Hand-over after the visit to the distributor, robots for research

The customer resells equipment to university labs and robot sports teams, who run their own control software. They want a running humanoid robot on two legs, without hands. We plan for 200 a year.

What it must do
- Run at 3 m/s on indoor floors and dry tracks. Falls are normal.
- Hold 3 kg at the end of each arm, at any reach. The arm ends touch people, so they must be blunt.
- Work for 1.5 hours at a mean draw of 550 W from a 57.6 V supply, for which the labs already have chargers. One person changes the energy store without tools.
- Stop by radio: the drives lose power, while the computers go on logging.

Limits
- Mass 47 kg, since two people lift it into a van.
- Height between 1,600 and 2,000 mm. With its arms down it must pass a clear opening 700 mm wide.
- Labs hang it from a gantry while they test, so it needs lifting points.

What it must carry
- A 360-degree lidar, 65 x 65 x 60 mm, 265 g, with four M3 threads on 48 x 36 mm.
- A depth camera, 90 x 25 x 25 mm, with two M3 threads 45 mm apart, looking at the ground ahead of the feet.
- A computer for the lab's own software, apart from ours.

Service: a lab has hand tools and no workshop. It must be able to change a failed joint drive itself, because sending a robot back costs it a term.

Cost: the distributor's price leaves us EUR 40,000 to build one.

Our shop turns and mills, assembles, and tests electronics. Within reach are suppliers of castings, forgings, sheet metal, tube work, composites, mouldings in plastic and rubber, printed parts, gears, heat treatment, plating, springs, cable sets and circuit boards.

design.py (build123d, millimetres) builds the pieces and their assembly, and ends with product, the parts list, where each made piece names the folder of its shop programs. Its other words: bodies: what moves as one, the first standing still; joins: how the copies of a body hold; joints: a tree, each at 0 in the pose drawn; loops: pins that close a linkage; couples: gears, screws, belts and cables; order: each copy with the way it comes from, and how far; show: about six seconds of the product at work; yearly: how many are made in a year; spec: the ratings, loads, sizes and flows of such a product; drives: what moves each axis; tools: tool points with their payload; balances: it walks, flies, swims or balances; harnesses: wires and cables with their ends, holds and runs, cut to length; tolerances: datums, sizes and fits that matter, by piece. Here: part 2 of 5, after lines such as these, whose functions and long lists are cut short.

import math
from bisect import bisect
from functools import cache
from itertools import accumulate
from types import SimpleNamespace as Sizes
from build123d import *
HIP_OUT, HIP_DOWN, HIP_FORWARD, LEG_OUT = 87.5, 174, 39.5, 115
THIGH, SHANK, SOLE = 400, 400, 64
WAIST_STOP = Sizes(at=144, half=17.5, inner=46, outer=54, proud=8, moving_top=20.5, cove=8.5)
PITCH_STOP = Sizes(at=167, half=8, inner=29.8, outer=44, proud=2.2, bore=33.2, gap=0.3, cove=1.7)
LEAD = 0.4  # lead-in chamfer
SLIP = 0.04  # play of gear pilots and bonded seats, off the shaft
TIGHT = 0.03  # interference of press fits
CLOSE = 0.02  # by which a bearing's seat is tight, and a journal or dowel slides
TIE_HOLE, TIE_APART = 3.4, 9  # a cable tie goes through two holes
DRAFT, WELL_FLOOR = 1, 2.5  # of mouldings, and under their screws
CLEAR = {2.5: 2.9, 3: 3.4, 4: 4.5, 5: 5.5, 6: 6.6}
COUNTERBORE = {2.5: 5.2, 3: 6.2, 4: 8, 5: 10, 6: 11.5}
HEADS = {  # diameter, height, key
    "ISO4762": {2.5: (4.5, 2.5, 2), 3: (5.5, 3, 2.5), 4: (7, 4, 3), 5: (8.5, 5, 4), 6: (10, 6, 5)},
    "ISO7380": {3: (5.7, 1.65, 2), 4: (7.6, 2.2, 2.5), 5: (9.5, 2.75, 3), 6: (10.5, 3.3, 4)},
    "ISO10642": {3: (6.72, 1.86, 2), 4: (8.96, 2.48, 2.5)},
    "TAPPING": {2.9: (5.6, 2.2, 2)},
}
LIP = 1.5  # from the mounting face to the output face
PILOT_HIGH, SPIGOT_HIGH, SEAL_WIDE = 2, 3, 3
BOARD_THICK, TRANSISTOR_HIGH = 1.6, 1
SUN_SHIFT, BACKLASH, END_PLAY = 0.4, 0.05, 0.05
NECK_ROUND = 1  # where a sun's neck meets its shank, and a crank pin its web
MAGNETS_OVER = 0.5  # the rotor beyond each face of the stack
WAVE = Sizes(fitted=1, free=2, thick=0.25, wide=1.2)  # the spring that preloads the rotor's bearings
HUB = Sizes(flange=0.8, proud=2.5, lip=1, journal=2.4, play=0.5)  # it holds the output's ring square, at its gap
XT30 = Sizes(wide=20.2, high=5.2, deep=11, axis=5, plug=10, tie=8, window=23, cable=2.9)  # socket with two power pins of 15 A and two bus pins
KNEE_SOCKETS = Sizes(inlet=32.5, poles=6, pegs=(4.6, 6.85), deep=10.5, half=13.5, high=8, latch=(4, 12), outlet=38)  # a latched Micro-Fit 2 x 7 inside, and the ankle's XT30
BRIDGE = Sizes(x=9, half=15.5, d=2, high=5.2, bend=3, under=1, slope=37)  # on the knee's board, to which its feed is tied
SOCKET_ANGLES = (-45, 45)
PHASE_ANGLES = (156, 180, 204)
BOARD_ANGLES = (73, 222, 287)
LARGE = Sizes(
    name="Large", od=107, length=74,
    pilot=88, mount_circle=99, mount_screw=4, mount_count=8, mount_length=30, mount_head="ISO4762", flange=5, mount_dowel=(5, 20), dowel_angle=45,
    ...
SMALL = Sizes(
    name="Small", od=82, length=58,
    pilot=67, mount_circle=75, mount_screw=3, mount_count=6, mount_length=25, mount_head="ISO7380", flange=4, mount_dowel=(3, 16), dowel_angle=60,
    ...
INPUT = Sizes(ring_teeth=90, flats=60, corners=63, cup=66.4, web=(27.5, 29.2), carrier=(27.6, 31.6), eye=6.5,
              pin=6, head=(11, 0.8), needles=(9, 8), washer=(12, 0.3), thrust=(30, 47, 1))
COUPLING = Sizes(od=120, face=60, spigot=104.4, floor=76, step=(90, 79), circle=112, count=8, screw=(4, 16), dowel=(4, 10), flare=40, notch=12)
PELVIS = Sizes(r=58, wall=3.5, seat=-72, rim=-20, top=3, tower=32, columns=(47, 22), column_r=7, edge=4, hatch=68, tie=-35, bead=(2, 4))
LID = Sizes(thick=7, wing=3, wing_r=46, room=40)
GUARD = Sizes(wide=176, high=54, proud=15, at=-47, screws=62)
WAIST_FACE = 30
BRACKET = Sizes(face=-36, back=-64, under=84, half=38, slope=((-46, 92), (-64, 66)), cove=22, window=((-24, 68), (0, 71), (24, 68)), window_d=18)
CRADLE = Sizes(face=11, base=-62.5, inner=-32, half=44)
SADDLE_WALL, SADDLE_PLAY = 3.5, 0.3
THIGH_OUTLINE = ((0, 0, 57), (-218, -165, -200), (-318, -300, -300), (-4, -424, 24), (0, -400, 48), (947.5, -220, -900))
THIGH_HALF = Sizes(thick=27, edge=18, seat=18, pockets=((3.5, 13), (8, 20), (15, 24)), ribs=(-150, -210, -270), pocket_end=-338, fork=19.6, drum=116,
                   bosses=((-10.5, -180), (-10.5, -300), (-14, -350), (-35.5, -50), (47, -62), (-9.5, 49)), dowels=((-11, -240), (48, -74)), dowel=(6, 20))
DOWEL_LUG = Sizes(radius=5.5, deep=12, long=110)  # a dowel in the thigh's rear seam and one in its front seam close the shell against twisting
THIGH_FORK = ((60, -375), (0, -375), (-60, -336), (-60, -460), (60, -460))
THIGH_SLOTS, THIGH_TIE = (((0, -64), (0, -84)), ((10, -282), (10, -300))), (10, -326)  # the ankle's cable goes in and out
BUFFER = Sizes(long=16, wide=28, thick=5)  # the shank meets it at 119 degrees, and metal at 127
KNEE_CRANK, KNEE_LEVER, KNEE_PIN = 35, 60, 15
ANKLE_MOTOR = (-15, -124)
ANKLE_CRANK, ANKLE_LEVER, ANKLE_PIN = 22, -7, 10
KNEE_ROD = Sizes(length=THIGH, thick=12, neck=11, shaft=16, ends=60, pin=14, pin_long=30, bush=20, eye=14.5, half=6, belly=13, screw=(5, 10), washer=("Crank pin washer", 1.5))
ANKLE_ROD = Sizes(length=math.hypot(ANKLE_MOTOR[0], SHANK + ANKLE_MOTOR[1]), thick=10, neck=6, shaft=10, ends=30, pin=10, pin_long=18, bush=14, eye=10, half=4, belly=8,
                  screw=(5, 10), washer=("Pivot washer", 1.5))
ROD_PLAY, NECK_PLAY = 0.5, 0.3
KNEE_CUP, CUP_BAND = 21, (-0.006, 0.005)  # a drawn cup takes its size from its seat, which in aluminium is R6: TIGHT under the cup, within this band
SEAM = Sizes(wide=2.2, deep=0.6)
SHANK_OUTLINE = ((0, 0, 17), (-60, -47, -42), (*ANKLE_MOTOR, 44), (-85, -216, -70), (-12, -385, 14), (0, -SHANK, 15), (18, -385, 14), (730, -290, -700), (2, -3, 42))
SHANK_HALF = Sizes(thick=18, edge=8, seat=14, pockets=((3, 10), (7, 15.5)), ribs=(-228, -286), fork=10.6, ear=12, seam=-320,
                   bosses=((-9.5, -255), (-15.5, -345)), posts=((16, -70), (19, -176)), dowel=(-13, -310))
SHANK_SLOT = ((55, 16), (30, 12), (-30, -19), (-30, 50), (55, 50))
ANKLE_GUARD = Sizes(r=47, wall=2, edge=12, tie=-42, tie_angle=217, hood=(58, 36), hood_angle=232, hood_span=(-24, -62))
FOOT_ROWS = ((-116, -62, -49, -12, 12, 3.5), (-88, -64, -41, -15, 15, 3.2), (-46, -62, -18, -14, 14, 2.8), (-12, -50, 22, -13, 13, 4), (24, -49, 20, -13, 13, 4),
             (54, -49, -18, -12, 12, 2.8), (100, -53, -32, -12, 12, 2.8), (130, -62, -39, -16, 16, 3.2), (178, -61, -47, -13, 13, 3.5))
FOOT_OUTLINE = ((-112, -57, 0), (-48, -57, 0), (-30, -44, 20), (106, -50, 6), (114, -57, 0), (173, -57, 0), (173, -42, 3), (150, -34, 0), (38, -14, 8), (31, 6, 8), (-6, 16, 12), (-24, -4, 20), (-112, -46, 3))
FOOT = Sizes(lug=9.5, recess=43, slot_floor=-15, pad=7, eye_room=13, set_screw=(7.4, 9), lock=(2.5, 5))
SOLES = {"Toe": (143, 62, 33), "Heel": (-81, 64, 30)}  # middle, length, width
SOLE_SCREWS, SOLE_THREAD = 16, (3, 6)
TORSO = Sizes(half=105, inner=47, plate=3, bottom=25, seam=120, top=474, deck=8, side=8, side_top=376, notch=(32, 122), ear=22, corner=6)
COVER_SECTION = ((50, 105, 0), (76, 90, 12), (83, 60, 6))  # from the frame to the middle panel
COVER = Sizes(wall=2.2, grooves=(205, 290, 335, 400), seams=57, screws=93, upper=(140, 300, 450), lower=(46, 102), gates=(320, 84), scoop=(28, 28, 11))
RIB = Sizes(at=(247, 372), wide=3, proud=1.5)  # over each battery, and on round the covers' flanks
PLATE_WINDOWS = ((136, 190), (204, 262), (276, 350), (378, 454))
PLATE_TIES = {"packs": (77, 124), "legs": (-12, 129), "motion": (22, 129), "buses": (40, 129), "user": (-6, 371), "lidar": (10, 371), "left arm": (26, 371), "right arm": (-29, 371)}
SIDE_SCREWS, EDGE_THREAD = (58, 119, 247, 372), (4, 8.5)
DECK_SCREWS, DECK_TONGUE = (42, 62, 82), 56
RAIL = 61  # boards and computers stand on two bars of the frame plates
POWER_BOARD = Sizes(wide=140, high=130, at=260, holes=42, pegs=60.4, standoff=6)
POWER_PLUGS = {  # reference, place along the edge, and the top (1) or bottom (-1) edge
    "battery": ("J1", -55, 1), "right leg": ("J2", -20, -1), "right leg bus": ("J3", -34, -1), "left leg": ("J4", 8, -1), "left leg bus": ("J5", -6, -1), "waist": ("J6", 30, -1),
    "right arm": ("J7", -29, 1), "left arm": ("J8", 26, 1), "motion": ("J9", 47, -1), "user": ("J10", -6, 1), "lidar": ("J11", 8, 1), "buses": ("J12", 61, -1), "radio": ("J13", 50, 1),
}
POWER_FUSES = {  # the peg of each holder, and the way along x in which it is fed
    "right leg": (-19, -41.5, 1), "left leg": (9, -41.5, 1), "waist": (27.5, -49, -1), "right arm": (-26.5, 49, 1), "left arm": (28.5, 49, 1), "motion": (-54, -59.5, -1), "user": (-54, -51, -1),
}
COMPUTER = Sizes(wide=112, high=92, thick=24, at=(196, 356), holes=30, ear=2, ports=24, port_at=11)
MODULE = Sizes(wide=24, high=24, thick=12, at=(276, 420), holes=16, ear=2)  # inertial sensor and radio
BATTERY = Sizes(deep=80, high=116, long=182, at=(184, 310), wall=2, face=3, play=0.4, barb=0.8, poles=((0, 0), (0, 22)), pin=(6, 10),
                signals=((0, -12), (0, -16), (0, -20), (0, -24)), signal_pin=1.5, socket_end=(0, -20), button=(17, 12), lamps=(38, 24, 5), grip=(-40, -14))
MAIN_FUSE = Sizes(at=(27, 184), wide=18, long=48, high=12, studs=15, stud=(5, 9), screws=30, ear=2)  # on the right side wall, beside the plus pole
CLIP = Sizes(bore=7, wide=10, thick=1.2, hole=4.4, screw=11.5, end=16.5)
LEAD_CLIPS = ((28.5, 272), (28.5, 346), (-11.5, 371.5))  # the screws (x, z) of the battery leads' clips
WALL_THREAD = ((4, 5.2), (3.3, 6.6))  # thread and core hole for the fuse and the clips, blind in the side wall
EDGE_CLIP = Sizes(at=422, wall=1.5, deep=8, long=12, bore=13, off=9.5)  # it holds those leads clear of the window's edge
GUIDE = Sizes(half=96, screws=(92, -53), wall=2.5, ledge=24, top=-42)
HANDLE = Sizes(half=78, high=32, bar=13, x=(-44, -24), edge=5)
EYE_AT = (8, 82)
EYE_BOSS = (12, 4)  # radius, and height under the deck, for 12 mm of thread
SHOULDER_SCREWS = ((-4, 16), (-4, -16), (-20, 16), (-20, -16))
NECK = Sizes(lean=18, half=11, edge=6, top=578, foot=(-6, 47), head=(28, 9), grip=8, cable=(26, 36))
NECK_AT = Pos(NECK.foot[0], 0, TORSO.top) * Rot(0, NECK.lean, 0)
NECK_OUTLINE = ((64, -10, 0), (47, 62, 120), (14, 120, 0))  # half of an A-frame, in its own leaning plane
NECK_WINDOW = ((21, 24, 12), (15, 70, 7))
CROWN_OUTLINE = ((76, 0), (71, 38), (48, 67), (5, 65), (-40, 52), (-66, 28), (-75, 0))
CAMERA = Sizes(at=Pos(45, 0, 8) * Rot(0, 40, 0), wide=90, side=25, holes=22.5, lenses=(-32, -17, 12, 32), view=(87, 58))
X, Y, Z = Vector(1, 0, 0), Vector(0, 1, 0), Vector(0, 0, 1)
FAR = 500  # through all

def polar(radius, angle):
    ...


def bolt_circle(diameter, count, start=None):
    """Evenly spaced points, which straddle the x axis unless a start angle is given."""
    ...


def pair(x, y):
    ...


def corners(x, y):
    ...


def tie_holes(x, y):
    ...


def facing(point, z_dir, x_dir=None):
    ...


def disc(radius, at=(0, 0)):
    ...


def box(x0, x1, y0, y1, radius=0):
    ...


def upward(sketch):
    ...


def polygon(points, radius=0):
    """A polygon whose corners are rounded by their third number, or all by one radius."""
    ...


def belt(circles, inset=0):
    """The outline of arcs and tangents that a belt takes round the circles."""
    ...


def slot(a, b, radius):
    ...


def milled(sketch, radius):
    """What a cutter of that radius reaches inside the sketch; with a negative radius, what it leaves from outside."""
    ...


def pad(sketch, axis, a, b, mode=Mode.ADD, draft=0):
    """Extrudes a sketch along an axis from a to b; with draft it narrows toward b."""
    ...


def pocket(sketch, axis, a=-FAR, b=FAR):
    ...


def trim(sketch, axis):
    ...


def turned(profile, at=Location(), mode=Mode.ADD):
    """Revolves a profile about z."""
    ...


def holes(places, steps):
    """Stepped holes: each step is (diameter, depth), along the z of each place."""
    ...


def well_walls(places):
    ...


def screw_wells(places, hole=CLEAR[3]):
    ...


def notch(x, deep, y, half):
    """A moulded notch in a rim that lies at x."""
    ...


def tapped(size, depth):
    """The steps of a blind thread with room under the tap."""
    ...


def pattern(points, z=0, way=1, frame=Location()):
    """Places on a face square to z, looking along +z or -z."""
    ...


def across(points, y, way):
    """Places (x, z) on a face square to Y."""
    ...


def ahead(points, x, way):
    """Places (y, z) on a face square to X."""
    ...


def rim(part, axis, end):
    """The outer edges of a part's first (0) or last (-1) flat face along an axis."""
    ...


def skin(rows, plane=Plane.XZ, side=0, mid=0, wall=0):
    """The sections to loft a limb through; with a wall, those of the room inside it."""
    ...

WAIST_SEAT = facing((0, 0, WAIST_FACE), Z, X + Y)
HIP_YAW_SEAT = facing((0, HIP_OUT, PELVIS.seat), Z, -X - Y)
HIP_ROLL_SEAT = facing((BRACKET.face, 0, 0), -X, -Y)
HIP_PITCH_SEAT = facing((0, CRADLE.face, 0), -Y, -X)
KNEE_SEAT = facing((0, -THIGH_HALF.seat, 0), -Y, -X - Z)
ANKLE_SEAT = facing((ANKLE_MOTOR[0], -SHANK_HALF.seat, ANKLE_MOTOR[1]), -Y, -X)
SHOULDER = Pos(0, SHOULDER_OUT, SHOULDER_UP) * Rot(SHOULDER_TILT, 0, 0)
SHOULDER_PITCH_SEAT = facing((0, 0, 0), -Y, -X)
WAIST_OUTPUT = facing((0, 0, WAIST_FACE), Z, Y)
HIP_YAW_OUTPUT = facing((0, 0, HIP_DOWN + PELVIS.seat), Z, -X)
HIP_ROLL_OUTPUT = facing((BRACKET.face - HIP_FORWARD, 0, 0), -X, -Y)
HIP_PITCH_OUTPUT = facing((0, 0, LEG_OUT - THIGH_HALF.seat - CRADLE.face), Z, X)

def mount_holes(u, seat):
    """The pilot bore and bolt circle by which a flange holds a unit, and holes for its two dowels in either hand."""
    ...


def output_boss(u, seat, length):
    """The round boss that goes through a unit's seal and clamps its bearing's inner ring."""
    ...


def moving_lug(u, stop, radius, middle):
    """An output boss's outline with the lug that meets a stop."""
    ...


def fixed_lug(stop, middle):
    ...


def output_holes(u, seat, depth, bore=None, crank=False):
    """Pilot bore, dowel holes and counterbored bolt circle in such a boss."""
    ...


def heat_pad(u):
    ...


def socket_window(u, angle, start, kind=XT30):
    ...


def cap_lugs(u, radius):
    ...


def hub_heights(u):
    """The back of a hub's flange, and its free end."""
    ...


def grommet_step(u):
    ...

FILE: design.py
def grommet_profile(u):
    bore, throat, seat = u.journal + 0.1, u.sleeve[1], u.eye + 2 * TIGHT
    start, step, end = hub_heights(u)[0] + HUB.play, grommet_step(u), u.length + 0.8
    return [(bore, start, 0.3), (seat, start, 0.3), (seat, u.length), (u.eye + 3, u.length), (u.eye + 3, end, LEAD), (throat, end, 1.5), (throat, step), (bore, step)]


def make_grommet(u):
    """The bearing of the hub on a cable sleeve's free end, whose edge it covers."""
    with BuildPart() as grommet:
        turned(grommet_profile(u))
    return grommet.part


def coupling_screws(z):
    return pattern(bolt_circle(COUPLING.circle, COUPLING.count), z)


def coupling_dowel(z):
    return pattern([(-COUPLING.circle / 2, 0)], z)


def flange_notch():
    """The ankle's cable crosses the flange here."""
    return Rot(0, 0, SOCKET_ANGLES[1]) * box(LARGE.od / 2, LARGE.od, -COUPLING.notch / 2, COUPLING.notch / 2, 3.2)


def coupling_profile():
    u, c = LARGE, COUPLING
    end, (step, high) = c.floor + u.boss_long, c.step
    return [(c.spigot, c.face, LEAD), (c.od, c.face, LEAD), (c.od, c.floor, 2), (step, c.floor), (step, high, 1), (u.boss, high), (u.boss, end, LEAD), (u.spigot, end, LEAD), (u.spigot, end - 5),
            (c.flare, u.roof), (c.spigot, u.roof)]


def coupling_window():
    return milled(socket_window(LARGE, SOCKET_ANGLES[1], KNEE_SOCKETS.outlet - 2), 3.2)


def inner_plug_rooms():
    """Outline and ceiling of the rooms for the knee's inlet, and for its latch."""
    k, board = KNEE_SOCKETS, LARGE.board_at + BOARD_THICK
    return (box(8, k.inlet + k.deep + 1, -k.half, k.half, 3.2), board + k.high), (box(8, k.inlet + 2, -k.latch[0], k.latch[0], 3.2), board + k.latch[1])


def make_knee_coupling():
    """The knee unit's back, by which it rides on the hip pitch output. Its eight screws, reached from outside, hold 370 N m by friction."""
    u, c = LARGE, COUPLING
    with BuildPart() as coupling:
        turned(coupling_profile())
        pocket(coupling_window(), "Z", c.face, u.length)
        for room, ceiling in inner_plug_rooms():
            pocket(room, "Z", u.roof, ceiling)
        holes(pattern(bolt_circle(u.out_circle, 6), LIP, -1, HIP_PITCH_OUTPUT), [(CLEAR[u.out_screw], u.grip), (COUNTERBORE[u.out_screw], 20)])
        holes(pattern([(-u.dowel_at, 0)], LIP, -1, HIP_PITCH_OUTPUT), [(u.dowel, u.dowel + 1.5)])
        holes(coupling_screws(c.face), tapped(c.screw[0], 11))
        holes(coupling_dowel(c.face), [(c.dowel[0] - CLOSE, c.dowel[1] / 2)])
    return coupling.part


def board_outline(u, knee=False):
    """It is notched under the plug of an XT30."""
    head = COUNTERBORE[u.cap_screw] / 2
    plugs = [(SOCKET_ANGLES[1], KNEE_SOCKETS.outlet)] if knee else [(a, u.mouth) for a in SOCKET_ANGLES if u.socket is XT30]
    plate = disc(u.board_d / 2) if knee else milled(disc(u.board_d / 2) - cap_lugs(u, head + 1.5), 2.2)
    return plate - [disc(u.shank / 2 - 1), *[milled(socket_window(u, *plug), 1) for plug in plugs]]


def make_drive_board(u, knee=False):
    with BuildPart() as board:
        pad(board_outline(u, knee), "Z", 0, BOARD_THICK)
        holes(pattern([polar(u.board_circle / 2, a) for a in BOARD_ANGLES]), [(2.7, BOARD_THICK)])
        holes(pattern([polar(u.phase_at, a) for a in PHASE_ANGLES]), [(u.phase_wire + 0.2, BOARD_THICK)])
        if knee:
            holes(pattern(pair(BRIDGE.x, BRIDGE.half)), [(BRIDGE.d + 0.2, BOARD_THICK)])
            holes(pattern(pair(KNEE_SOCKETS.inlet + KNEE_SOCKETS.pegs[0], KNEE_SOCKETS.pegs[1])), [(3, BOARD_THICK)])
    return board.part


def make_cable_bridge():
    """It keeps the knee's feed off the encoder, and its twist off the plug; z = 0 is the board's underside."""
    b = BRIDGE
    with BuildPart() as bridge:
        with BuildLine(Plane.YZ) as path:
            FilletPolyline((b.half, -b.under), (b.half, BOARD_THICK + b.high), (-b.half, BOARD_THICK + b.high), (-b.half, -b.under), radius=b.bend)
        sweep(Pos(0, b.half, -b.under) * disc(b.d / 2), path.line)
    return bridge.part


def tube_span(g):
    return LIP, hub_heights(g.unit)[1] - HUB.lip


def make_output_tube(g):
    """Carries the output's encoder ring; where it is hollow it keeps the cable off the spinning sun."""
    return make_ring(g.tube[1], g.tube[0], *tube_span(g))


def make_thermal_pad(u, thick):
    with BuildPart() as sheet:
        pad(heat_pad(u), "Z", 0, thick)
    return sheet.part


# ================================================================ bought parts
def make_ring(bore, outside, start, end):
    with BuildPart() as ring:
        turned([(bore, start), (outside, start), (outside, end), (bore, end)])
    return ring.part


def make_screw(standard, size, length):
    head, high, key = HEADS[standard][size]
    tip = [(0, -length), (size, -length)]
    with BuildPart() as screw:
        if standard in ("ISO4762", "TAPPING"):
            turned([*tip, (size, 0), (head, 0), (head, high), (0, high)])
        elif standard == "ISO7380":
            turned([*tip, (size, 0), (head, 0), (head * 0.9, high * 0.4), (key * 1.25, high), (0, high)])
        else:
            turned([*tip, (size, -high), (head, 0), (0, 0)])
        top = 0 if standard == "ISO10642" else high
        pocket(polygon(bolt_circle(key / math.cos(math.pi / 6), 6)), "Z", top - high * 0.55, top)
    return screw.part


def make_set_screw(size, length):
    with BuildPart() as screw:
        turned([(0, -length), (size, -length, 0.35), (size, 0), (0, 0)])
        pocket(polygon(bolt_circle(size / 2 / math.cos(math.pi / 6), 6)), "Z", -2, 0)
    return screw.part


def make_pin(size, length):
    with BuildPart() as pin:
        turned([(0, 0), (size, 0, size / 10), (size, length, size / 10), (0, length)])
    return pin.part


def make_roller_ring(u, outer):
    """A ring of the crossed roller bearing; its rollers are one ridge on the inner ring"""
    bore, outside, wide = u.bearing
    circle, roller, middle = (bore + outside) / 2, wide / 4, LIP + wide / 2
    track, back = (circle + 0.5, outside) if outer else (circle + 0.4, bore)
    land = circle + 0.5 if outer else circle - 0.5
    with BuildPart() as ring:
        turned([(back, LIP, 0.5), (land, LIP), (land, middle - roller), (track + 2 * roller, middle), (land, middle + roller), (land, LIP + wide), (back, LIP + wide, 0.5)])
    return ring.part


def make_ball_ring(bore, outside, wide, outer):
    """The balls are a band of the outer ring, which runs in the inner ring's groove"""
    ring = (outside - bore) / 3
    groove = lambda d: [(d, 0.25 * wide), (d - 0.8, 0.4 * wide), (d - 0.8, 0.6 * wide), (d, 0.75 * wide)]
    with BuildPart() as bearing:
        if outer:
            turned([(bore + ring, 0.3), (outside - ring, 0.3), (outside - ring, 0), (outside, 0, 0.3), (outside, wide, 0.3), (outside - ring, wide), (outside - ring, wide - 0.3),
                    (bore + ring, wide - 0.3), *reversed(groove(bore + ring))])
        else:
            turned([(bore, 0, 0.3), (bore + ring - 0.1, 0), *groove(bore + ring - 0.1), (bore + ring - 0.1, wide), (bore, wide, 0.3)])
    return bearing.part


def make_snap_ring(bore, outside, thick):
    with BuildPart() as ring:
        pad(disc(outside / 2) - disc(bore / 2) - box(0, outside, -1.5, 1.5), "Z", 0, thick)
    return ring.part


def make_wave_spring(bore):
    """Three waves, at their fitted height."""
    w = WAVE
    wave = lambda r: Edge.make_spline([Vector(*polar(r, a), (w.fitted - w.thick) * math.sin(math.radians(1.5 * a)) ** 2) for a in range(0, 360, 10)], periodic=True)
    with BuildPart() as spring:
        add(Solid.extrude(Face.make_surface_from_curves(wave(bore / 2), wave(bore / 2 + w.wide)), Z * w.thick))
    return spring.part


def make_input_pin():
    (head, high), start, end = INPUT.head, INPUT.carrier[0], LARGE.wheels[1] + END_PLAY
    with BuildPart() as pin:
        turned([(0, start), (INPUT.pin, start, 0.3), (INPUT.pin, end), (head, end), (head, end + high, 0.3), (0, end + high)])
    return pin.part


def make_stator(u):
    return make_ring(u.gap, u.stator - SLIP, *u.stack)


def make_windings(u):
    """The end turns on both faces of the stack, and the three phase leads that stand up into the board."""
    front, back = u.stack
    with BuildPart() as windings:
        for a, b in ((front, front - u.end_turn), (back, back + u.end_turn)):
            turned([(u.gap + 1.5, a), (u.stator - 4.5, a), (u.stator - 4.5, b, 1), (u.gap + 1.5, b, 1)])
        for angle in PHASE_ANGLES:
            pad(disc(u.phase_wire / 2, polar(u.phase_at, angle)), "Z", back, u.board_at + BOARD_THICK + 1)
    return windings.part


def make_rotor(u):
    return make_ring(u.rotor_bore, u.gap - 1, u.stack[0] - MAGNETS_OVER, u.stack[1] + MAGNETS_OVER)


# ================================================================ pelvis and hips
def right_hand(left):
    """The right side's piece."""
    with BuildPart() as right:
        add(left)
        mirror(about=Plane.XZ, mode=Mode.REPLACE)
    return right.part


def flipped(place, side=-1):
    """A place of the left side, taken to the right if side is -1."""
    plane = Plane(place)
    origin, x_dir, z_dir = (Vector(v.X, v.Y * side, v.Z) for v in (plane.origin, plane.x_dir, plane.z_dir))
    return facing(origin, z_dir, x_dir)


def guard_screws(x, way=-1):
    return ahead([(y, GUARD.at) for y in (GUARD.screws, -GUARD.screws)], x, way)


def make_pelvis():
    """A tub for the two hip yaw units, with two towers that carry the lid."""
    p = PELVIS
    plan = ((0, HIP_OUT, p.r), (0, -HIP_OUT, p.r))
    floor = p.seat - LARGE.flange
    columns = [slot((x, y), (2 * x, y), p.column_r) for x, y in corners(*p.columns)]
    with BuildPart() as pelvis:
        pad(belt(plan), "Z", floor, p.rim)
        fillet(rim(pelvis, Axis.Z, 0), p.edge)
        pad(slot(*pair(0, HIP_OUT + p.bead[0]), p.r), "Z", p.rim - p.bead[1], p.rim)
        pad(box(-p.r, p.r, -p.tower - 8, p.tower + 8), "Z", p.rim, p.top)
        pocket(milled(belt(plan, p.wall) - columns, 8.5), "Z", p.seat, p.top)
        pocket(disc(p.hatch / 2), "Z")  # the waist's screws are driven through it
        for side in (1, -1):
            mount_holes(LARGE, flipped(HIP_YAW_SEAT, side))
        holes(pattern(corners(*p.columns), p.top, -1), tapped(6, 11))
        holes([Rot(0, 0, turn) * place for place in guard_screws(p.r) for turn in (0, 180)], [(3, p.wall)])
        holes(ahead(tie_holes(0, p.tie), p.r, -1), [(TIE_HOLE, p.wall)])
    return pelvis.part


def make_pelvis_lid():
    p = PELVIS
    top = p.top + LID.thick
    wings = ((0, HIP_OUT, LID.wing_r), (8 - p.r, p.tower, 8), (8 - p.r, -p.tower, 8), (0, -HIP_OUT, LID.wing_r), (p.r - 8, -p.tower, 8), (p.r - 8, p.tower, 8))
    with BuildPart() as lid:
        pad(belt(wings), "Z", p.top, top)
        for side in (1, -1):
            pocket(box(-FAR, FAR, side * (p.tower + 10), side * FAR), "Z", p.top + LID.wing, top)
        output_boss(LARGE, WAIST_OUTPUT, WAIST_FACE + LIP - top)
        pad(moving_lug(LARGE, WAIST_STOP, WAIST_STOP.outer, 180), "Z", top, WAIST_STOP.moving_top)
        output_holes(LARGE, WAIST_OUTPUT, WAIST_FACE)
        pocket(disc(LID.room / 2), "Z", p.top, WAIST_FACE - LARGE.grip)
        holes(pattern(corners(*p.columns), p.top), [(CLEAR[6], LID.thick)])
    return lid.part


def guard_body(inset=0):
    g = GUARD
    with BuildPart() as body:
        pad(box(inset - g.wide / 2, g.wide / 2 - inset, g.at + inset - g.high / 2, g.at + g.high / 2 - inset, 20 - inset), "X", PELVIS.r, PELVIS.r + g.proud - inset)
        fillet(rim(body, Axis.X, -1), g.proud - 1 - inset)
        if inset:
            well_walls(guard_screws(PELVIS.r, 1))
    return body.part


def make_pelvis_guard():
    """A hollow bumper, one before the pelvis and one behind."""
    with BuildPart() as guard:
        add(guard_body())
        add(guard_body(COVER.wall), mode=Mode.SUBTRACT)
        screw_wells(guard_screws(PELVIS.r, 1))
    return guard.part


def bracket_slope():
    (x0, z0), (x1, z1) = BRACKET.slope
    return math.degrees(math.atan2(z0 - z1, x0 - x1))


def bracket_cove():
    """The corner through which the whole leg's load passes."""
    b, front = BRACKET, BRACKET.face + LARGE.flange
    return box(front, front + b.cove, b.under - b.cove, b.under) - disc(b.cove, (front + b.cove, b.under - b.cove))


def make_hip_bracket():
    """Hangs from the yaw output and holds the roll unit behind the hip."""
    u, b = LARGE, BRACKET
    top, front, outer = HIP_DOWN + PELVIS.seat + LIP - u.boss_long, b.face + u.flange, u.od / 2 + SADDLE_WALL
    with BuildPart() as bracket:
        pad(belt([(0, 0, outer), (b.half - 3, top, 4), (3 - b.half, top, 4)]) & box(-FAR, FAR, -FAR, top), "X", b.back, front)
        pocket(polygon([*b.slope, (b.back, top)]), "Y")
        pocket(disc(u.od / 2 + SADDLE_PLAY) + box(-FAR, FAR, -FAR, 0), "X", b.back, b.face)
        pad(bracket_cove(), "Y", -b.half, b.half)
        pocket(Sketch() + [disc(b.window_d / 2, p) for p in b.window], "X")
        output_boss(u, HIP_YAW_OUTPUT, u.boss_long)
        pad(slot((0, 0), (b.back, 0), b.half) & box(front, FAR, -FAR, FAR), "Z", b.under, top)
        output_holes(u, HIP_YAW_OUTPUT, top + u.boss_long - b.under + b.cove)
        mount_holes(u, HIP_ROLL_SEAT)
    return bracket.part


def make_hip_cradle():
    """Turned by the roll unit; the pitch unit lies in its saddle."""
    u, c = LARGE, CRADLE
    output = BRACKET.face - HIP_FORWARD - LIP
    base, outer = c.base, u.od / 2 + SADDLE_WALL
    with BuildPart() as cradle:
        pad(belt([(0, 0, outer), (base + 2, c.half, 2), (base + 2, -c.half, 2)]), "Y", c.inner, c.face + u.flange)
        pocket(disc(u.od / 2 + SADDLE_PLAY) + box(0, FAR, -FAR, FAR), "Y", c.inner, c.face)
        output_boss(u, HIP_ROLL_OUTPUT, base - output)
        pocket(box(output + u.boss_long + 0.2, 0, -FAR, FAR), "Y", c.face + u.flange, FAR)  # the ankle's cable swings past here
        output_holes(u, HIP_ROLL_OUTPUT, 38, 26)
        mount_holes(u, HIP_PITCH_SEAT)
    return cradle.part


# ================================================================ legs
def lugs(points, toward, radius):
    """Screw bosses that grow out of the nearest wall."""
    return [slot(p, tuple(Vector(p) + toward(p).normalized() * 20)[:2], radius) for p in points]


def dowel_lug(x, z):
    """A dowel's boss, which runs out into the nearest wall both ways."""
    lug, way = DOWEL_LUG, math.copysign(1, x)
    return belt([(x, z, lug.radius), *[(x + way * lug.deep, z + end * lug.long, 1) for end in (-way, way)]])


def ribs(places, lean):
    return [slot((-80, z - way * lean), (80, z + way * lean), 1.5) for z, way in zip(places, (1, -1, 1))]


@cache
def make_thigh(side):
    """The outer (1) or inner (-1) half of the left thigh: a ribbed shell round the knee's crank and rod."""
    t = THIGH_HALF
    bosses = lugs(t.bosses, lambda p: Vector(p) if p[1] > -40 else Vector(p[0], 0), 4.5) + [dowel_lug(*at) for at in t.dowels]
    with BuildPart() as thigh:
        pad(belt(THIGH_OUTLINE), "Y", 0, side * t.thick)
        fillet(rim(thigh, Axis.Y, -(side > 0)), t.edge)
        (wall, deep), *steps = t.pockets
        room = belt(THIGH_OUTLINE, wall) - bosses - box(-FAR, -3, -FAR, t.pocket_end - 4) - box(-FAR, FAR, -FAR, -THIGH + 5)
        pocket(milled(room, 3.2), "Y", 0, side * deep)
        for inset, deep in steps:
            room = (belt(THIGH_OUTLINE, inset) & box(-FAR, FAR, t.pocket_end, FAR if side > 0 else -76)) - bosses - ribs(t.ribs, 40)
            pocket(milled(room, 4.2), "Y", 0, side * deep)
        pocket(milled(polygon(THIGH_FORK) + (disc(KNEE_CRANK + KNEE_ROD.eye + 1, (0, -THIGH)) & box(-7, FAR, -FAR, FAR)), 3.2), "Y", 0, side * t.fork)
        pocket(disc(KNEE_PIN / 2, (0, -THIGH)), "Y")
        holes(across(t.dowels, 0, side), [(t.dowel[0] + CLOSE * side, t.dowel[1] / 2 + 1)])  # half of the rod's force crosses the split here
        if side > 0:
            holes(across(t.bosses, 0, 1), [(CLEAR[3], 13), (COUNTERBORE[3], t.thick)])
        else:
            holes(across(t.bosses, 0, -1), tapped(3, 8))
            pocket(disc(t.drum / 2), "Y", -t.thick, -t.seat)
            mount_holes(LARGE, KNEE_SEAT)
            for a, b in THIGH_SLOTS:
                pocket(slot(a, b, 4.5), "Y")
            holes(across(tie_holes(*THIGH_TIE), 0, -1), [(TIE_HOLE, t.thick)])
    return thigh.part


def dowel_slot(at, pin):
    """A shank's halves are located by one round pin, and by a dowel in a slot that points at it."""
    way = (Vector(pin) - Vector(at)).normalized() / 2
    return slot((at[0] - way.X, at[1] - way.Y), (at[0] + way.X, at[1] + way.Y), 2)


def shank_outline():
    return (*polar(KNEE_CRANK, KNEE_LEVER), SHANK_HALF.ear), *SHANK_OUTLINE


def shank_seam():
    return box(-30, 30, SHANK_HALF.seam - SEAM.wide / 2, SHANK_HALF.seam + SEAM.wide / 2)


@cache
def make_shank(side):
    """The outer (1) or inner (-1) half of the left shank. Together they fork round the knee rod above and the foot below."""
    s = SHANK_HALF
    lever, outline = polar(KNEE_CRANK, KNEE_LEVER), shank_outline()
    bosses = lugs((*s.bosses, s.dowel, *s.posts), lambda p: Vector(p[0], 0), 4.5) + lugs([(x + 15, z) for x, z in s.posts], lambda p: X, 4.5)
    with BuildPart() as shank:
        pad(belt(outline), "Y", 0, side * s.thick)
        fillet(rim(shank, Axis.Y, -(side > 0)), s.edge)
        for k, (inset, deep) in enumerate(s.pockets):
            span = box(-FAR, FAR, -SHANK + (20, 70)[k], ANKLE_MOTOR[1] - 66 if k and side < 0 else -34)
            pocket(milled((belt(outline, inset) & span) - bosses - ribs(s.ribs if k else (), 40), 3.2), "Y", 0, side * deep)
        pocket(polygon(SHANK_SLOT) + disc(15), "Y", 0, side * (KNEE_ROD.neck / 2 + NECK_PLAY))
        pocket(disc(KNEE_ROD.eye + 2, lever), "Y", 0, side * (KNEE_ROD.thick / 2 + NECK_PLAY))
        pocket(shank_seam(), "Y", side * (s.thick - SEAM.deep), side * s.thick)
        pocket(box(-FAR, FAR, -FAR, -SHANK + 32), "Y", 0, side * s.fork)
        pocket(disc((KNEE_CUP - TIGHT) / 2) + disc(ANKLE_PIN / 2, (0, -SHANK)), "Y")
        holes(across([lever], 0, side), [(KNEE_ROD.pin - TIGHT, KNEE_ROD.pin_long / 2 + 0.3)])
        if side > 0:
            pocket(dowel_slot(s.dowel, lever), "Y", 0, 3.5)
            holes(across(s.bosses + s.posts, 0, 1), [(CLEAR[3], 13), (COUNTERBORE[3], s.thick)])
        else:
            holes(across([s.dowel], 0, -1), [(4, 6)])
            holes(across(s.bosses, 0, -1), tapped(3, 8))
            holes(across(s.posts, 0, -1), [(3, s.thick)])
            pocket(disc(SMALL.od / 2 + 4, ANKLE_MOTOR), "Y", -s.thick, -s.seat)
            mount_holes(SMALL, ANKLE_SEAT)
    return shank.part


def crank_pin_span(rod, seat):
    shoulder = rod.thick / 2 + ROD_PLAY - seat
    return shoulder - rod.thick - 2 * ROD_PLAY, shoulder


def make_crank(u, radius, rod, seat, stock=0):
    """Drawn on its unit's output face; its hardened pin stands in the middle plane of the leg, which is seat away, on a thick cheek that takes in four of the screws."""
    (end, shoulder), pin = crank_pin_span(rod, seat), rod.pin + stock
    with BuildPart() as crank:
        output_boss(u, Location(), u.grip)
        cheek = belt([(radius, 0, rod.pin / 2 + 1.5), (0, 0, u.boss / 2)]) & box(-COUNTERBORE[u.out_screw] / 2 - 1.5, FAR, -FAR, FAR)
        pad(cheek, "Z", -PILOT_HIGH - 0.5, shoulder)
        turned([(0, shoulder), (pin, shoulder), (pin, end, LEAD), (0, end)], Pos(radius, 0))
        fillet([e for e in crank.edges().filter_by(GeomType.CIRCLE) if e.is_closed and abs(e.arc_center.Z - shoulder) < 0.01], NECK_ROUND)
        output_holes(u, Location(), LIP - shoulder, crank=True)
        holes(pattern([(radius, 0)], end), tapped(rod.screw[0], rod.screw[1]))
    return crank.part


def make_rod(r):
    """Straight in front; bellied behind and thick in the middle against buckling."""
    neck, blend, ends = 60, 12, box(-FAR, FAR, -r.ends, FAR) + box(-FAR, FAR, -FAR, r.ends - r.length)
    shaft = [(r.half, 0), (-r.half, 0), (-r.half, -neck, 80), (-r.belly, -r.length / 2, 800), (-r.half, neck - r.length, 80), (-r.half, -r.length), (r.half, -r.length)]
    with BuildPart() as rod:
        pad(milled(polygon(shaft) + disc(r.eye) + disc(r.eye, (0, -r.length)), -blend), "Y", -r.shaft / 2, r.shaft / 2)
        for side in (1, -1):
            pocket(ends, "Y", side * r.thick / 2, side * r.shaft)
            pocket(ends - [disc(r.eye + 0.5, (0, z)) for z in (0, -r.length)], "Y", side * r.neck / 2, side * r.shaft)
        holes(across([(0, 0), (0, -r.length)], -r.shaft / 2, 1), [(r.bush - TIGHT, r.shaft)])
    return rod.part


def pivot_profile(size, half, stock=0):
    d = size - 0.01 + stock
    return [(0, -half), (d, -half, 0.6), (d, half), (size + 6, half), (size + 6, half + 2, 0.8), (0, half + 2)]


def make_pivot_pin(size, half):
    with BuildPart() as pin:
        turned(pivot_profile(size, half))
        holes(pattern([(0, 0)], -half), tapped(5, 11))
    return pin.part


def make_needle_cup(r):
    with BuildPart() as cup:
        turned([(r.pin + TIGHT, 0, 0.6), (r.bush, 0, LEAD), (r.bush, r.thick, LEAD), (r.pin + TIGHT, r.thick, 0.6)])
    return cup.part


def make_ankle_bush():
    with BuildPart() as bush:
        turned([(ANKLE_PIN + SLIP, 1), (18, 1), (18, 0), (ANKLE_PIN + 2, 0), (ANKLE_PIN + 2, -6), (ANKLE_PIN + SLIP, -6)])
    return bush.part


def buffer_outline():
    return box(-BUFFER.long / 2, BUFFER.long / 2, -BUFFER.wide / 2, BUFFER.wide / 2, 2)


def make_stop_buffer():
    with BuildPart() as buffer:
        pad(buffer_outline(), "Z", 0, BUFFER.thick)
    return buffer.part


@cache
def make_ankle_guard():
    """The drum over the left ankle's unit, with a window for its plug, a hood over its other socket, and two holes for the cable's tie."""
    g, s = ANKLE_GUARD, SHANK_HALF
    end, (reach, wide), (near, far) = -s.seat - SMALL.length - 1 - g.wall, g.hood, g.hood_span
    hood = lambda inset: Pos(*ANKLE_MOTOR) * Rot(0, 0, g.hood_angle) * box(0, reach - inset, inset - wide / 2, wide / 2 - inset, 5 - inset)
    with BuildPart() as guard:
        pad(disc(g.r, ANKLE_MOTOR), "Y", -s.thick, end)
        fillet(rim(guard, Axis.Y, 0), g.edge)
        pad(hood(0), "Y", near, far)
        pocket(hood(g.wall), "Y", near - g.wall, far + g.wall)
        for post in s.posts:
            pad(slot(post, ANKLE_MOTOR, 7), "Y", -s.thick, -s.thick - 3)
        with BuildPart(mode=Mode.SUBTRACT) as room:
            pad(disc(g.r - g.wall, ANKLE_MOTOR), "Y", 0, end + g.wall)
            fillet(rim(room, Axis.Y, 0), g.edge - g.wall - 2)
        holes(across(s.posts, -s.thick, -1), [(CLEAR[3], 3)])
        holes(pattern(tie_holes(0, 0), g.r, -1, Pos(ANKLE_MOTOR[0], g.tie, ANKLE_MOTOR[1]) * Rot(0, 0, g.tie_angle + 90)), [(TIE_HOLE, 2 * g.wall)])
        extrude(ANKLE_SEAT * Pos(0, 0, SMALL.board_at - 2) * socket_window(SMALL, SOCKET_ANGLES[0], 36), 20, mode=Mode.SUBTRACT)
    return guard.part


def sole_screws(name):
    return [(SOLES[name][0] + x, 0) for x in (SOLE_SCREWS, -SOLE_SCREWS)]


def rod_slot():
    """For the rod's neck, and wider round its eye."""
    pin, half = polar(ANKLE_CRANK, ANKLE_LEVER)[0], ANKLE_ROD.thick / 2 + NECK_PLAY
    return slot((-1, 0), (FOOT.recess - 6, 0), ANKLE_ROD.neck / 2 + ROD_PLAY) + box(pin - FOOT.eye_room, pin + FOOT.eye_room, -half, half, 3.2)


def rod_pin_lock(z=FOOT.set_screw[1]):
    """Where a set screw comes down on the ankle rod's pin"""
    return pattern([(polar(ANKLE_CRANK, ANKLE_LEVER)[0], FOOT.set_screw[0])], z, -1)


def make_foot():
    """An arched blade; its lug is slotted for the ankle rod."""
    f = FOOT
    with BuildPart() as foot:
        loft(skin(FOOT_ROWS))
        trim(polygon(FOOT_OUTLINE), "Y")
        for side in (1, -1):
            pocket(disc(f.recess), "Y", side * f.lug, side * FAR)
        pocket(rod_slot(), "Z", f.slot_floor, FAR)
        pocket(disc(ANKLE_PIN / 2 + 1) + disc((ANKLE_ROD.pin - TIGHT) / 2, polar(ANKLE_CRANK, ANKLE_LEVER)), "Y")
        holes(pattern(sole_screws("Toe") + sole_screws("Heel"), f.pad - SOLE), tapped(*SOLE_THREAD))
        holes(rod_pin_lock(), [(f.lock[0], f.set_screw[1])])
    return foot.part


def make_sole(name):
    middle, long, wide = SOLES[name]
    with BuildPart() as sole:
        pad(box(middle - long / 2, middle + long / 2, -wide / 2, wide / 2, 7), "Z", -SOLE, FOOT.pad - SOLE)
        fillet(rim(sole, Axis.Z, 0), 4)
        for x in (-7, 0, 7):  # tread
            pocket(disc(1.5, (middle + x, -SOLE)), "Y")
        holes(pattern(sole_screws(name), -SOLE), [(7, FOOT.pad - 3), (CLEAR[3], FOOT.pad)])
    return sole.part


# ================================================================ torso
def on_ear(along, up):
    """(y, z) of a point on the frame plate's ear, from the shoulder's mounting face."""
    return tuple((SHOULDER * Pos(0, along, up)).position)[1:]


def both_sides(points):
    return [(side * p[0], *p[1:]) for p in points for side in (1, -1)]


def frame_screws():
    """(y, z) of the screws through a frame plate, by what they hold."""
    t = TORSO
    return {"base": both_sides([(y, t.bottom + t.deck / 2) for y in DECK_SCREWS]), "top": both_sides([(y, t.top - t.deck / 2) for y in DECK_SCREWS[::2]]),
            "sides": both_sides([(t.half - t.side / 2, z) for z in SIDE_SCREWS]), "shoulders": both_sides([on_ear(*p) for p in SHOULDER_SCREWS])}


def rail_holes(at, apart):
    return both_sides([(RAIL, at - apart), (RAIL, at + apart)])


def plate_threads():
    covers = both_sides([(COVER.screws, z) for z in COVER.upper + COVER.lower])
    computers = [p for at in COMPUTER.at for p in rail_holes(at, COMPUTER.holes)]
    return covers + computers + rail_holes(POWER_BOARD.at, POWER_BOARD.holes) + [p for at in MODULE.at for p in rail_holes(at, MODULE.holes)]


def frame_plate_outline():
    t = TORSO
    half = [(t.notch[0], t.notch[1], 10), (t.notch[0], t.bottom, 2), (t.half, t.bottom, t.corner), (t.half, 382, 10), (*on_ear(SMALL.flange, -t.ear), 4),
            (*on_ear(SMALL.flange, t.ear), 4), (t.half, 431, 4), (t.half, t.top, 6)]
    outline = polygon(half + [(-y, z, r) for y, z, r in reversed(half)])
    windows = [box(-RAIL + 8, RAIL - 8, a, b, 10) for a, b in PLATE_WINDOWS]
    windows += [box(side * (RAIL + 7), side * (COVER.screws - 5), a, b, 6) for a, b in PLATE_WINDOWS for side in (1, -1)]
    windows += [box(side * 50, side * (COVER.screws - 6), 48, 108, 10) for side in (1, -1)]
    windows += [disc(TIE_HOLE / 2, p) for at in PLATE_TIES.values() for p in tie_holes(*at)]
    windows += [disc(CLEAR[3] / 2, (y, at + z)) for at in BATTERY.at for y, z in corners(*GUIDE.screws)]
    return outline - windows - [disc(CLEAR[4] / 2, p) for group in frame_screws().values() for p in group]


def make_frame_plate():
    """Front and back of the torso's frame; its ears carry the shoulders."""
    t = TORSO
    with BuildPart() as plate:
        pad(frame_plate_outline(), "X", t.inner, t.inner + t.plate)
        holes(ahead(plate_threads(), t.inner, 1), [(3, t.plate)])
    return plate.part


def edge_places(points):
    """Places in both edges that lie against the frame plates."""
    return ahead(points, TORSO.inner, -1) + ahead(points, -TORSO.inner, 1)


def side_screws(side):
    return [p for p in frame_screws()["sides"] if p[0] * side > 0]

def make_base_deck():
    t = TORSO
    top = t.bottom + t.deck
    with BuildPart() as deck:
        pad(box(-t.inner, t.inner, -t.half, t.half) + box(-DECK_TONGUE, DECK_TONGUE, 2 - t.notch[0], t.notch[0] - 2, 8), "Z", t.bottom, top)
        fillet([rim(deck, Axis.Z, 0).sort_by(Axis.Y)[end] for end in (0, -1)], t.corner)
        for x, y in corners(t.inner, t.notch[0] - 2):
            pocket(disc(3.2, (x, y + math.copysign(3.2, y))), "Z")  # relief for the frame plates
        pocket(disc(LARGE.od / 2 + 0.5), "Z", WAIST_FACE, top)
        for side in (1, -1):
            pocket(box(-32, 32, side * 60, side * (t.half - 10), 8), "Z", t.bottom + 2.5, top)
        mount_holes(LARGE, WAIST_SEAT)
        pad(fixed_lug(WAIST_STOP, 0), "Z", t.bottom - WAIST_STOP.proud, WAIST_FACE)
        holes(edge_places(frame_screws()["base"]), tapped(*EDGE_THREAD))
    return deck.part


def handle_screws():
    return pair(sum(HANDLE.x) / 2, HANDLE.half - 14)


def make_top_deck():
    t = TORSO
    under = t.top - t.deck
    with BuildPart() as deck:
        pad(box(-t.inner, t.inner, 6 - t.half, t.half - 6), "Z", under, t.top)
        for side in (1, -1):
            pocket(box(4, 33, side * 4, side * 64, 8) + box(-32, -2, side * 4, side * 36, 8), "Z", under, t.top - 2.5)
            pad(disc(EYE_BOSS[0], (EYE_AT[0], side * EYE_AT[1])), "Z", under - EYE_BOSS[1], under)
            pocket(disc(7.5, (NECK.cable[0], side * NECK.cable[1])) + disc(5, (EYE_AT[0], side * EYE_AT[1])), "Z")
        holes(pattern(handle_screws() + pair(*NECK.foot), under), [(CLEAR[6], t.deck)])
        holes(edge_places(frame_screws()["top"]), tapped(*EDGE_THREAD))
    return deck.part


def battery_section(grow=0):
    b = BATTERY
    return box(-b.deep / 2 - grow, b.deep / 2 + grow, -b.high / 2 - grow, b.high / 2 + grow, 8 + grow)


def bay_screws():
    return [(0, z) for z in (44, -44)]


def fuse_screws():
    x, z = MAIN_FUSE.at
    return [(x, z + way * MAIN_FUSE.screws) for way in (1, -1)]


def make_torso_side(side):
    """A pocketed side wall; the batteries go in through the left one and plug into the right one."""
    t = TORSO
    inner, outer = side * (t.half - t.side), side * t.half
    with BuildPart() as wall:
        pad(box(-t.inner, t.inner, t.bottom + t.deck, t.side_top), "Y", inner, outer)
        pocket(box(-33, 33, 40, 112, 8), "Y", inner, outer - side * 2)
        for z in RIB.at if side > 0 else ():
            pad(box(-t.inner, t.inner, z - RIB.wide / 2, z + RIB.wide / 2), "Y", outer, outer + RIB.proud)
        for z in BATTERY.at:
            if side > 0:
                pocket(Pos(0, z) * battery_section(BATTERY.play), "Y")
            else:
                room = Pos(0, z) * (battery_section() - lugs(bay_screws(), Vector, 5)) - lugs([*fuse_screws(), *LEAD_CLIPS[:2]], lambda p: X, 5)
                pocket(milled(room, 4.2), "Y", inner, outer + 2)
                holes(across([(x, z + up) for x, up in bay_screws()], inner, -1), [(3, t.side)])
        if side < 0:
            holes(across([*fuse_screws(), *LEAD_CLIPS], inner, -1), WALL_THREAD)
        holes(edge_places(side_screws(side)), tapped(*EDGE_THREAD))
    return wall.part


def pitch_stop_reliefs():
    """The cutter runs out into these on both sides of the fixed lug."""
    s = PITCH_STOP
    return [Rot(0, 0, 180 + side * s.half) * disc(s.cove, (s.bore, side * s.cove)) for side in (1, -1)]


def make_shoulder_mount():
    """Sits between the ears of the frame plates and holds the shoulder pitch unit; its stop lug juts inward from the wall of the pilot bore."""
    u, t, s = SMALL, TORSO, PITCH_STOP
    with BuildPart() as mount:
        pad(milled(disc(u.od / 2 + 1) + box(-FAR, FAR, -t.ear, t.ear), -6.5) & box(-t.inner, t.inner, -FAR, FAR), "Y", -26, u.flange)
        pocket(disc(u.od / 2 + SADDLE_PLAY) + box(-FAR, FAR, t.ear, FAR) + box(-FAR, FAR, -t.ear, -FAR), "Y", -FAR, 0)
        mount_holes(u, SHOULDER_PITCH_SEAT)
        pad(disc(u.pilot / 2 + 1) - disc(s.bore), "Y", PILOT_HIGH + s.gap, u.flange)
        pad(fixed_lug(s, 180), "Y", PILOT_HIGH + s.gap, u.flange + s.proud)
        for relief in pitch_stop_reliefs():
            pocket(relief, "Y", 0, u.flange)
        holes(edge_places(SHOULDER_SCREWS), tapped(*EDGE_THREAD))
    return mount.part


def cover_body(closed, open_end, inset=0):
    """The faceted body of a torso cover, sloped off at its closed end; with an inset, the room inside it."""
    half = [(x - inset * (k > 0), y - inset * (1.15, 0.7, 0)[k], r) for k, (x, y, r) in enumerate(COVER_SECTION)]
    back, front, way = COVER_SECTION[0][0], COVER_SECTION[-1][0], math.copysign(1, open_end - closed)
    end, far = closed + way * inset, open_end + way * 40 * bool(inset)
    with BuildPart() as body:
        pad(polygon(half + [(x, -y, r) for x, y, r in reversed(half)]), "Z", closed, far)
        trim(polygon([(back, end), (front - 14 - inset / 2, end + way, 8), (front + 2 - inset / 2, end + way * 14), (front + 2, far - way * 0.6), (back, far)]), "Y")
        if way < 0:  # a scoop in the middle of the upper edge
            wide, high, deep = COVER.scoop
            floor = Plane((front, 0, closed - high), Y, (high, 0, deep)).offset(-inset)
            extrude(floor * box(-wide / 2 - inset * 0.8, wide / 2 + inset * 0.8, -10, 2 * high), deep, taper=-15, mode=Mode.SUBTRACT)
        else:  # the lower corners are rounded with the frame's
            flank = COVER_SECTION[0][1] + 0.2 - inset
            pad(box(-flank, flank, end - 0.2, far + 20, TORSO.corner + 0.2 - inset), "X", back - 1, front + 3, Mode.INTERSECT, DRAFT)
    return body.part


def cover_wells(levels):
    return ahead(both_sides([(COVER.screws, z) for z in levels]), COVER_SECTION[0][0], 1)


def cover_room(upper):
    """With room for the frame's screw heads, and notches at the closed end: vents above, the deck's tongue below."""
    t, back = TORSO, COVER_SECTION[0][0]
    heads = [p for group in frame_screws().values() for p in group if (p[1] > t.seam - 5 if upper else p[1] < t.seam) and abs(p[0]) < t.half]
    with BuildPart() as room:
        add(cover_body(t.top if upper else t.bottom, t.seam, COVER.wall))
        well_walls(cover_wells(COVER.upper if upper else COVER.lower))
        for place in ahead(heads, back, 1):
            turned([(0, 0), (10, 0), (8.4, 2.6), (0, 2.6)], place)
        for y in range(-28, 29, 8) if upper else ():
            pad(notch(back, 11, y, 1.5), "Z", t.top - 5, t.top + 40)
        if not upper:
            pad(notch(back, DECK_TONGUE + 0.5 - back, 0, t.notch[0]), "Z", t.bottom - 40, t.bottom + 5)
    return room.part


def gate_land(z):
    """A flat on the sloping side, where the runner is cut off"""
    x, y, _ = COVER_SECTION[0]
    pad(box(y - 2, y, z - 6, z + 6), "X", x, x + COVER.wall)


def make_torso_cover():
    """Chest and back: a panel between two seams, with four more across it, and ribs on the flanks."""
    front, panel = COVER_SECTION[-1][:2]
    with BuildPart() as cover:
        add(cover_body(TORSO.top, TORSO.seam + 0.2))
        for side in (1, -1):
            flank = polygon([(x + RIB.proud * (k < 2), side * (y - (k == 0)), r * (k == 1)) for k, (x, y, r) in enumerate(COVER_SECTION)])
            for z in RIB.at:
                pad(flank, "Z", z - RIB.wide / 2, z + RIB.wide / 2)
        gate_land(COVER.gates[0])
        add(cover_room(True), mode=Mode.SUBTRACT)
        screw_wells(cover_wells(COVER.upper), 4)  # wide, for the shrinkage of so long a moulding
        for z in COVER.grooves:
            pocket(box(-panel - 4, panel + 4, z - 1.5, z + 1.5), "X", front - SEAM.deep, FAR)
        for y in (COVER.seams, -COVER.seams):
            pocket(box(y - SEAM.wide / 2, y + SEAM.wide / 2, 0, FAR), "X", front - SEAM.deep, FAR)
    return cover.part


def make_waist_cover():
    with BuildPart() as cover:
        add(cover_body(TORSO.bottom, TORSO.seam - 0.2))
        gate_land(COVER.gates[1])
        add(cover_room(False), mode=Mode.SUBTRACT)
        screw_wells(cover_wells(COVER.lower))
        for y in range(-18, 19, 6):  # air reaches the waist unit here
            pocket(slot((y, 44), (y, 82), 1.6), "X", COVER_SECTION[-1][0] - 5, FAR)
    return cover.part


def handle_outline():
    """Its legs run on below the deck, so that their rounded edges run out."""
    h, top, foot = HANDLE, TORSO.top, TORSO.top - 16
    arch = lambda half, high, r: polygon([(half + 8, foot), (half - high / 2, top + high, r), (high / 2 - half, top + high, r), (-half - 8, foot)])
    return arch(h.half, h.high, 24) - arch(h.half - 24, h.high - h.bar, 12)


def make_handle():
    h, t = HANDLE, TORSO
    with BuildPart() as handle:
        pad(handle_outline(), "X", *h.x)
        fillet([e for end in (0, -1) for e in rim(handle, Axis.X, end).sort_by(Axis.Z)[2:]], h.edge)
        split(bisect_by=Plane.XY.offset(t.top))
        holes(pattern(handle_screws(), t.top), tapped(6, 9.5))
    return handle.part


def make_battery_guide():
    """One of the four rails that lead a pack onto its socket."""
    b, g = BATTERY, GUIDE
    side, floor = b.deep / 2 + b.play, b.play - b.high / 2
    with BuildPart() as guide:
        pad(box(-g.half, g.half, floor - g.wall, g.top), "X", side, side + g.wall)
        pad(box(-g.half, g.half, floor - g.wall, floor), "X", side, g.ledge, draft=DRAFT)
        for p in both_sides([g.screws]):
            pad(disc(3.2, p), "X", side + g.wall, TORSO.inner, draft=DRAFT)
        holes(ahead(both_sides([g.screws]), side, 1), [(2.3, TORSO.inner)])
    return guide.part


def battery_span():
    return TORSO.half + 2 - BATTERY.long + BATTERY.face, TORSO.half + 2


def battery_body(inset=0):
    b = BATTERY
    start, end = battery_span()
    with BuildPart() as body:
        pad(box(start + inset, end + 40, inset - b.high / 2, b.high / 2 - inset, 10 - inset), "X", 0, b.deep / 2 - inset, draft=DRAFT)
        fillet(rim(body, Axis.X, -1), 8 - inset)
        if inset:
            pad(notch(0, 8, 0, b.poles[1][1] + 8), "Y", start - 40, start + 10)
    return body.part


def make_battery_shell():
    """Half a pack's case. An arm cut from its wall catches behind the torso's side; pinching the two arms frees the pack."""
    b, t, end = BATTERY, TORSO, battery_span()[1]
    catch, wall, barb = t.half - t.side - 0.2, b.deep / 2, b.deep / 2 + b.play + b.barb
    with BuildPart() as shell:
        add(battery_body())
        trim(polygon([(0, -FAR), (wall, -FAR), (wall, end - 0.7), (0, end)]), "Z")
        add(battery_body(b.wall), mode=Mode.SUBTRACT)
        for z in (12, -12):
            pocket(slot((end - 48, z), (end + 5, z), 1), "X")
        pad(polygon([(wall, catch - 6), (barb, catch - 1), (barb, catch), (wall, catch)]), "Z", -10, 10)
        pad(box(wall - b.wall, wall, end - 1, end + b.face + 6), "Z", -11, 11)
    return shell.part


def battery_controls(play=0):
    """The button that switches the robot on and off, and the bar of charge lamps."""
    (button_at, button), (lamps_at, long, wide) = BATTERY.button, BATTERY.lamps
    return disc(button / 2 + play, (0, button_at)) + slot((-long / 2, lamps_at), (long / 2, lamps_at), wide / 2 + play)


def make_battery_face():
    b, start = BATTERY, battery_span()[1]
    with BuildPart() as face:
        pad(battery_section(), "Y", start, start + b.face)
        fillet(rim(face, Axis.Y, -1), b.face / 2)
        for side in (1, -1):
            pocket(box(side * (b.deep / 2 - 5), side * b.deep, -13, 13, 2), "Y")
        pocket(battery_controls(0.3), "Y")
        pocket(box(-24, 24, *b.grip, 6), "Y", start + b.face - 1, FAR)
        for x, z in corners(b.deep / 2 - b.wall - 1, 32):  # lugs that are bonded into the shells
            pad(box(x - 1, x + 1, z - 15, z + 15), "Y", start - 2.8, start)
    return face.part


def make_cell_block():
    b = BATTERY
    start, end = battery_span()
    with BuildPart() as cells:
        pad(box(b.wall - b.deep / 2, b.deep / 2 - b.wall, 3 - b.high / 2, b.high / 2 - 3, 7), "Y", start + 10, end - 3)
        for side in (1, -1):
            pocket(box(side * (b.deep / 2 - 5), side * b.deep, -14, 14), "Y", end - 50, end)
        pad(battery_controls(), "Y", end - 3, end + b.face)
        pad(slot(b.poles[1], (0, -b.poles[1][1]), 7), "Y", start - 2, start + 10)
        pocket(battery_pins(), "Y", start - 2, start - 2 + b.pin[1])  # its live contacts lie deep in these holes
    return cells.part


def battery_pins():
    """Two poles, the data pair and two pilots: the pack's output is off until the socket's strap joins them; a pack that is turned over doesn't go on."""
    b = BATTERY
    return Sketch() + [disc(b.pin[0] / 2, p) for p in b.poles] + [disc(b.signal_pin / 2, p) for p in b.signals]


def make_battery_socket():
    b, end = BATTERY, TORSO.side - TORSO.half
    with BuildPart() as socket:
        pad(slot(*bay_screws(), 7), "Y", end, end + 2)
        pad(slot(b.poles[1], b.socket_end, 10), "Y", end, mouth := battery_span()[0] - 3)
        pad(battery_pins(), "Y", mouth, mouth + b.pin[1])
        holes(across(bay_screws(), end, 1), [(CLEAR[3], 2)])
    return socket.part


def make_main_fuse():
    """A bolt-down fuse on the two studs of its holder."""
    f = MAIN_FUSE
    with BuildPart() as holder:
        pad(slot(*pair(0, f.screws), 5), "Z", 0, f.ear)
        pad(box(-f.wide / 2, f.wide / 2, -f.long / 2, f.long / 2, 3), "Z", 0, f.high)
        pad(box(-6, 6, -8, 8, 1), "Z", f.high, f.high + 4)
        for p in pair(0, f.studs):
            pad(disc(f.stud[0] / 2, p), "Z", f.high, f.high + f.stud[1])
        holes(pattern(pair(0, f.screws)), [(CLEAR[4], f.ear)])
    return holder.part


def make_lead_clip():
    """A P-clip; its screw's hole is on the z axis, and its loop lies toward -x."""
    c = CLIP
    middle = (-c.screw, c.bore / 2 + c.thick)
    with BuildPart() as clip:
        pad(disc(middle[1], middle) + box(-c.screw, c.end - c.screw, 0, 2 * c.thick) - disc(c.bore / 2, middle), "Y", -c.wide / 2, c.wide / 2)
        fillet(clip.edges().filter_by(Axis.Z).group_by(Axis.X)[-1], 0.4 * c.wide)
        holes(pattern([(0, 0)]), [(c.hole, 2 * c.thick)])
    return clip.part


def edge_clip_eye():
    return TORSO.inner + TORSO.plate / 2, 8 - RAIL + EDGE_CLIP.off, EDGE_CLIP.at


def make_edge_clip():
    c, t, (_, y, z) = EDGE_CLIP, TORSO, edge_clip_eye()
    edge = y - c.off
    with BuildPart() as clip:
        pad(box(edge - c.deep, y, z - c.long / 2, z + c.long / 2) + disc(c.bore / 2 + c.wall, (y, z)) - disc(c.bore / 2, (y, z)), "X", t.inner - c.wall, t.inner + t.plate + c.wall)
        pocket(box(-FAR, edge, 0, FAR), "X", t.inner, t.inner + t.plate)
    return clip.part


def power_board_outline():
    p = POWER_BOARD
    return box(-p.wide / 2, p.wide / 2, -p.high / 2, p.high / 2, 3)


def make_power_board():
    with BuildPart() as board:
        pad(power_board_outline(), "Z", 0, BOARD_THICK)
        holes(pattern(corners(RAIL, POWER_BOARD.holes)), [(3.2, BOARD_THICK)])
        holes(pattern([(x, side * POWER_BOARD.pegs) for _, x, side in map(POWER_PLUGS.get, ("motion", "user", "lidar"))]), [(3, BOARD_THICK)])
        holes(pattern([peg[:2] for peg in POWER_FUSES.values()]), [(2.4, BOARD_THICK)])
    return board.part


def make_standoff():
    with BuildPart() as standoff:
        pad(polygon(bolt_circle(6.35, 6)), "Z", 0, POWER_BOARD.standoff)
        pad(disc(1.5), "Z", -4, 0)
        pocket(disc(1.5), "Z", 1, POWER_BOARD.standoff)
    return standoff.part


def make_computer():
    c = COMPUTER
    with BuildPart() as computer:
        pad(box(-RAIL - 5, RAIL + 5, -c.holes - 6, c.holes + 6, 3), "Z", 0, c.ear)
        pad(box(-c.wide / 2, c.wide / 2, -c.high / 2, c.high / 2, 4), "Z", 0, c.thick)
        pocket(disc(26, (-22, 0)) - disc(11, (-22, 0)), "Z", c.thick - 7, c.thick)
        for y in range(-30, 31, 10):
            pocket(box(10, c.wide, y - 3, y + 3), "Z", c.thick - 7, c.thick)
        for x, edge in corners(c.ports, c.high / 2) + pair(0, c.high / 2):
            pocket(box(x - 6, x + 6, edge - 6, edge + 6), "Z", c.port_at - 3, c.port_at + 3)
        holes(pattern(corners(RAIL, c.holes)), [(CLEAR[3], c.ear)])
    return computer.part


def make_module():
    m = MODULE
    with BuildPart() as module:
        pad(slot((0, m.holes), (0, -m.holes), 4), "Z", 0, m.ear)
        pad(box(-m.wide / 2, m.wide / 2, -m.high / 2, m.high / 2, 2), "Z", 0, m.thick)
        holes(pattern([(0, m.holes), (0, -m.holes)]), [(CLEAR[3], m.ear)])
    return module.part


def make_eye_bolt():
    with BuildPart() as bolt:
        turned([(0, -17), (10, -17), (10, 0), (25, 0), (20, 8), (0, 8)])
        with Locations(Pos(0, 0, 22.5) * Rot(90, 0, 0)):
            Torus(17.5, 5)
    return bolt.part


# ================================================================ head
def neck_outline():
    return polygon([*NECK_OUTLINE, *[(-y, z, r) for y, z, r in reversed(NECK_OUTLINE)]])


def make_neck():
    """An A-frame that leans forward; its foot and top are cut level with the torso."""
    n, level = NECK, NECK_AT.inverse()
    with BuildPart() as neck:
        pad(neck_outline(), "X", -n.half, n.half)
        fillet([e for end in (0, -1) for e in rim(neck, Axis.X, end) if abs(e.center().Y) > 1], n.edge)
        for side in (1, -1):
            pocket(belt([(side * y, z, r) for y, z, r in NECK_WINDOW]), "X")
        split(bisect_by=Plane(level * Pos(0, 0, TORSO.top)), keep=Keep.TOP)
        split(bisect_by=Plane(level * Pos(0, 0, n.top)), keep=Keep.BOTTOM)
        holes(pattern(pair(*n.foot), TORSO.top, 1, level), tapped(6, 9.5))
        holes(pattern(pair(*n.head), n.top, -1, level), tapped(4, 8.5))
    return neck.part


def crown_outline(inset=0):
    half = [(x - math.copysign(inset, x) * abs(x) / 76, y * (1 - inset / 66)) for x, y in CROWN_OUTLINE]
    with BuildSketch() as sketch:
        with BuildLine():
            Spline(*half, *[(x, -y) for x, y in half[-2:0:-1]], periodic=True)
        make_face()
    return upward(sketch.sketch).face()


def camera_view(distance):
    """What all of the camera's lenses see at a distance."""
    c = CAMERA
    wide, high = (1.5 + distance * math.tan(math.radians(a / 2)) for a in c.view)
    return c.at * (Plane.YZ.offset(c.side / 2 + distance) * box(min(c.lenses) - wide, max(c.lenses) + wide, -high, high))
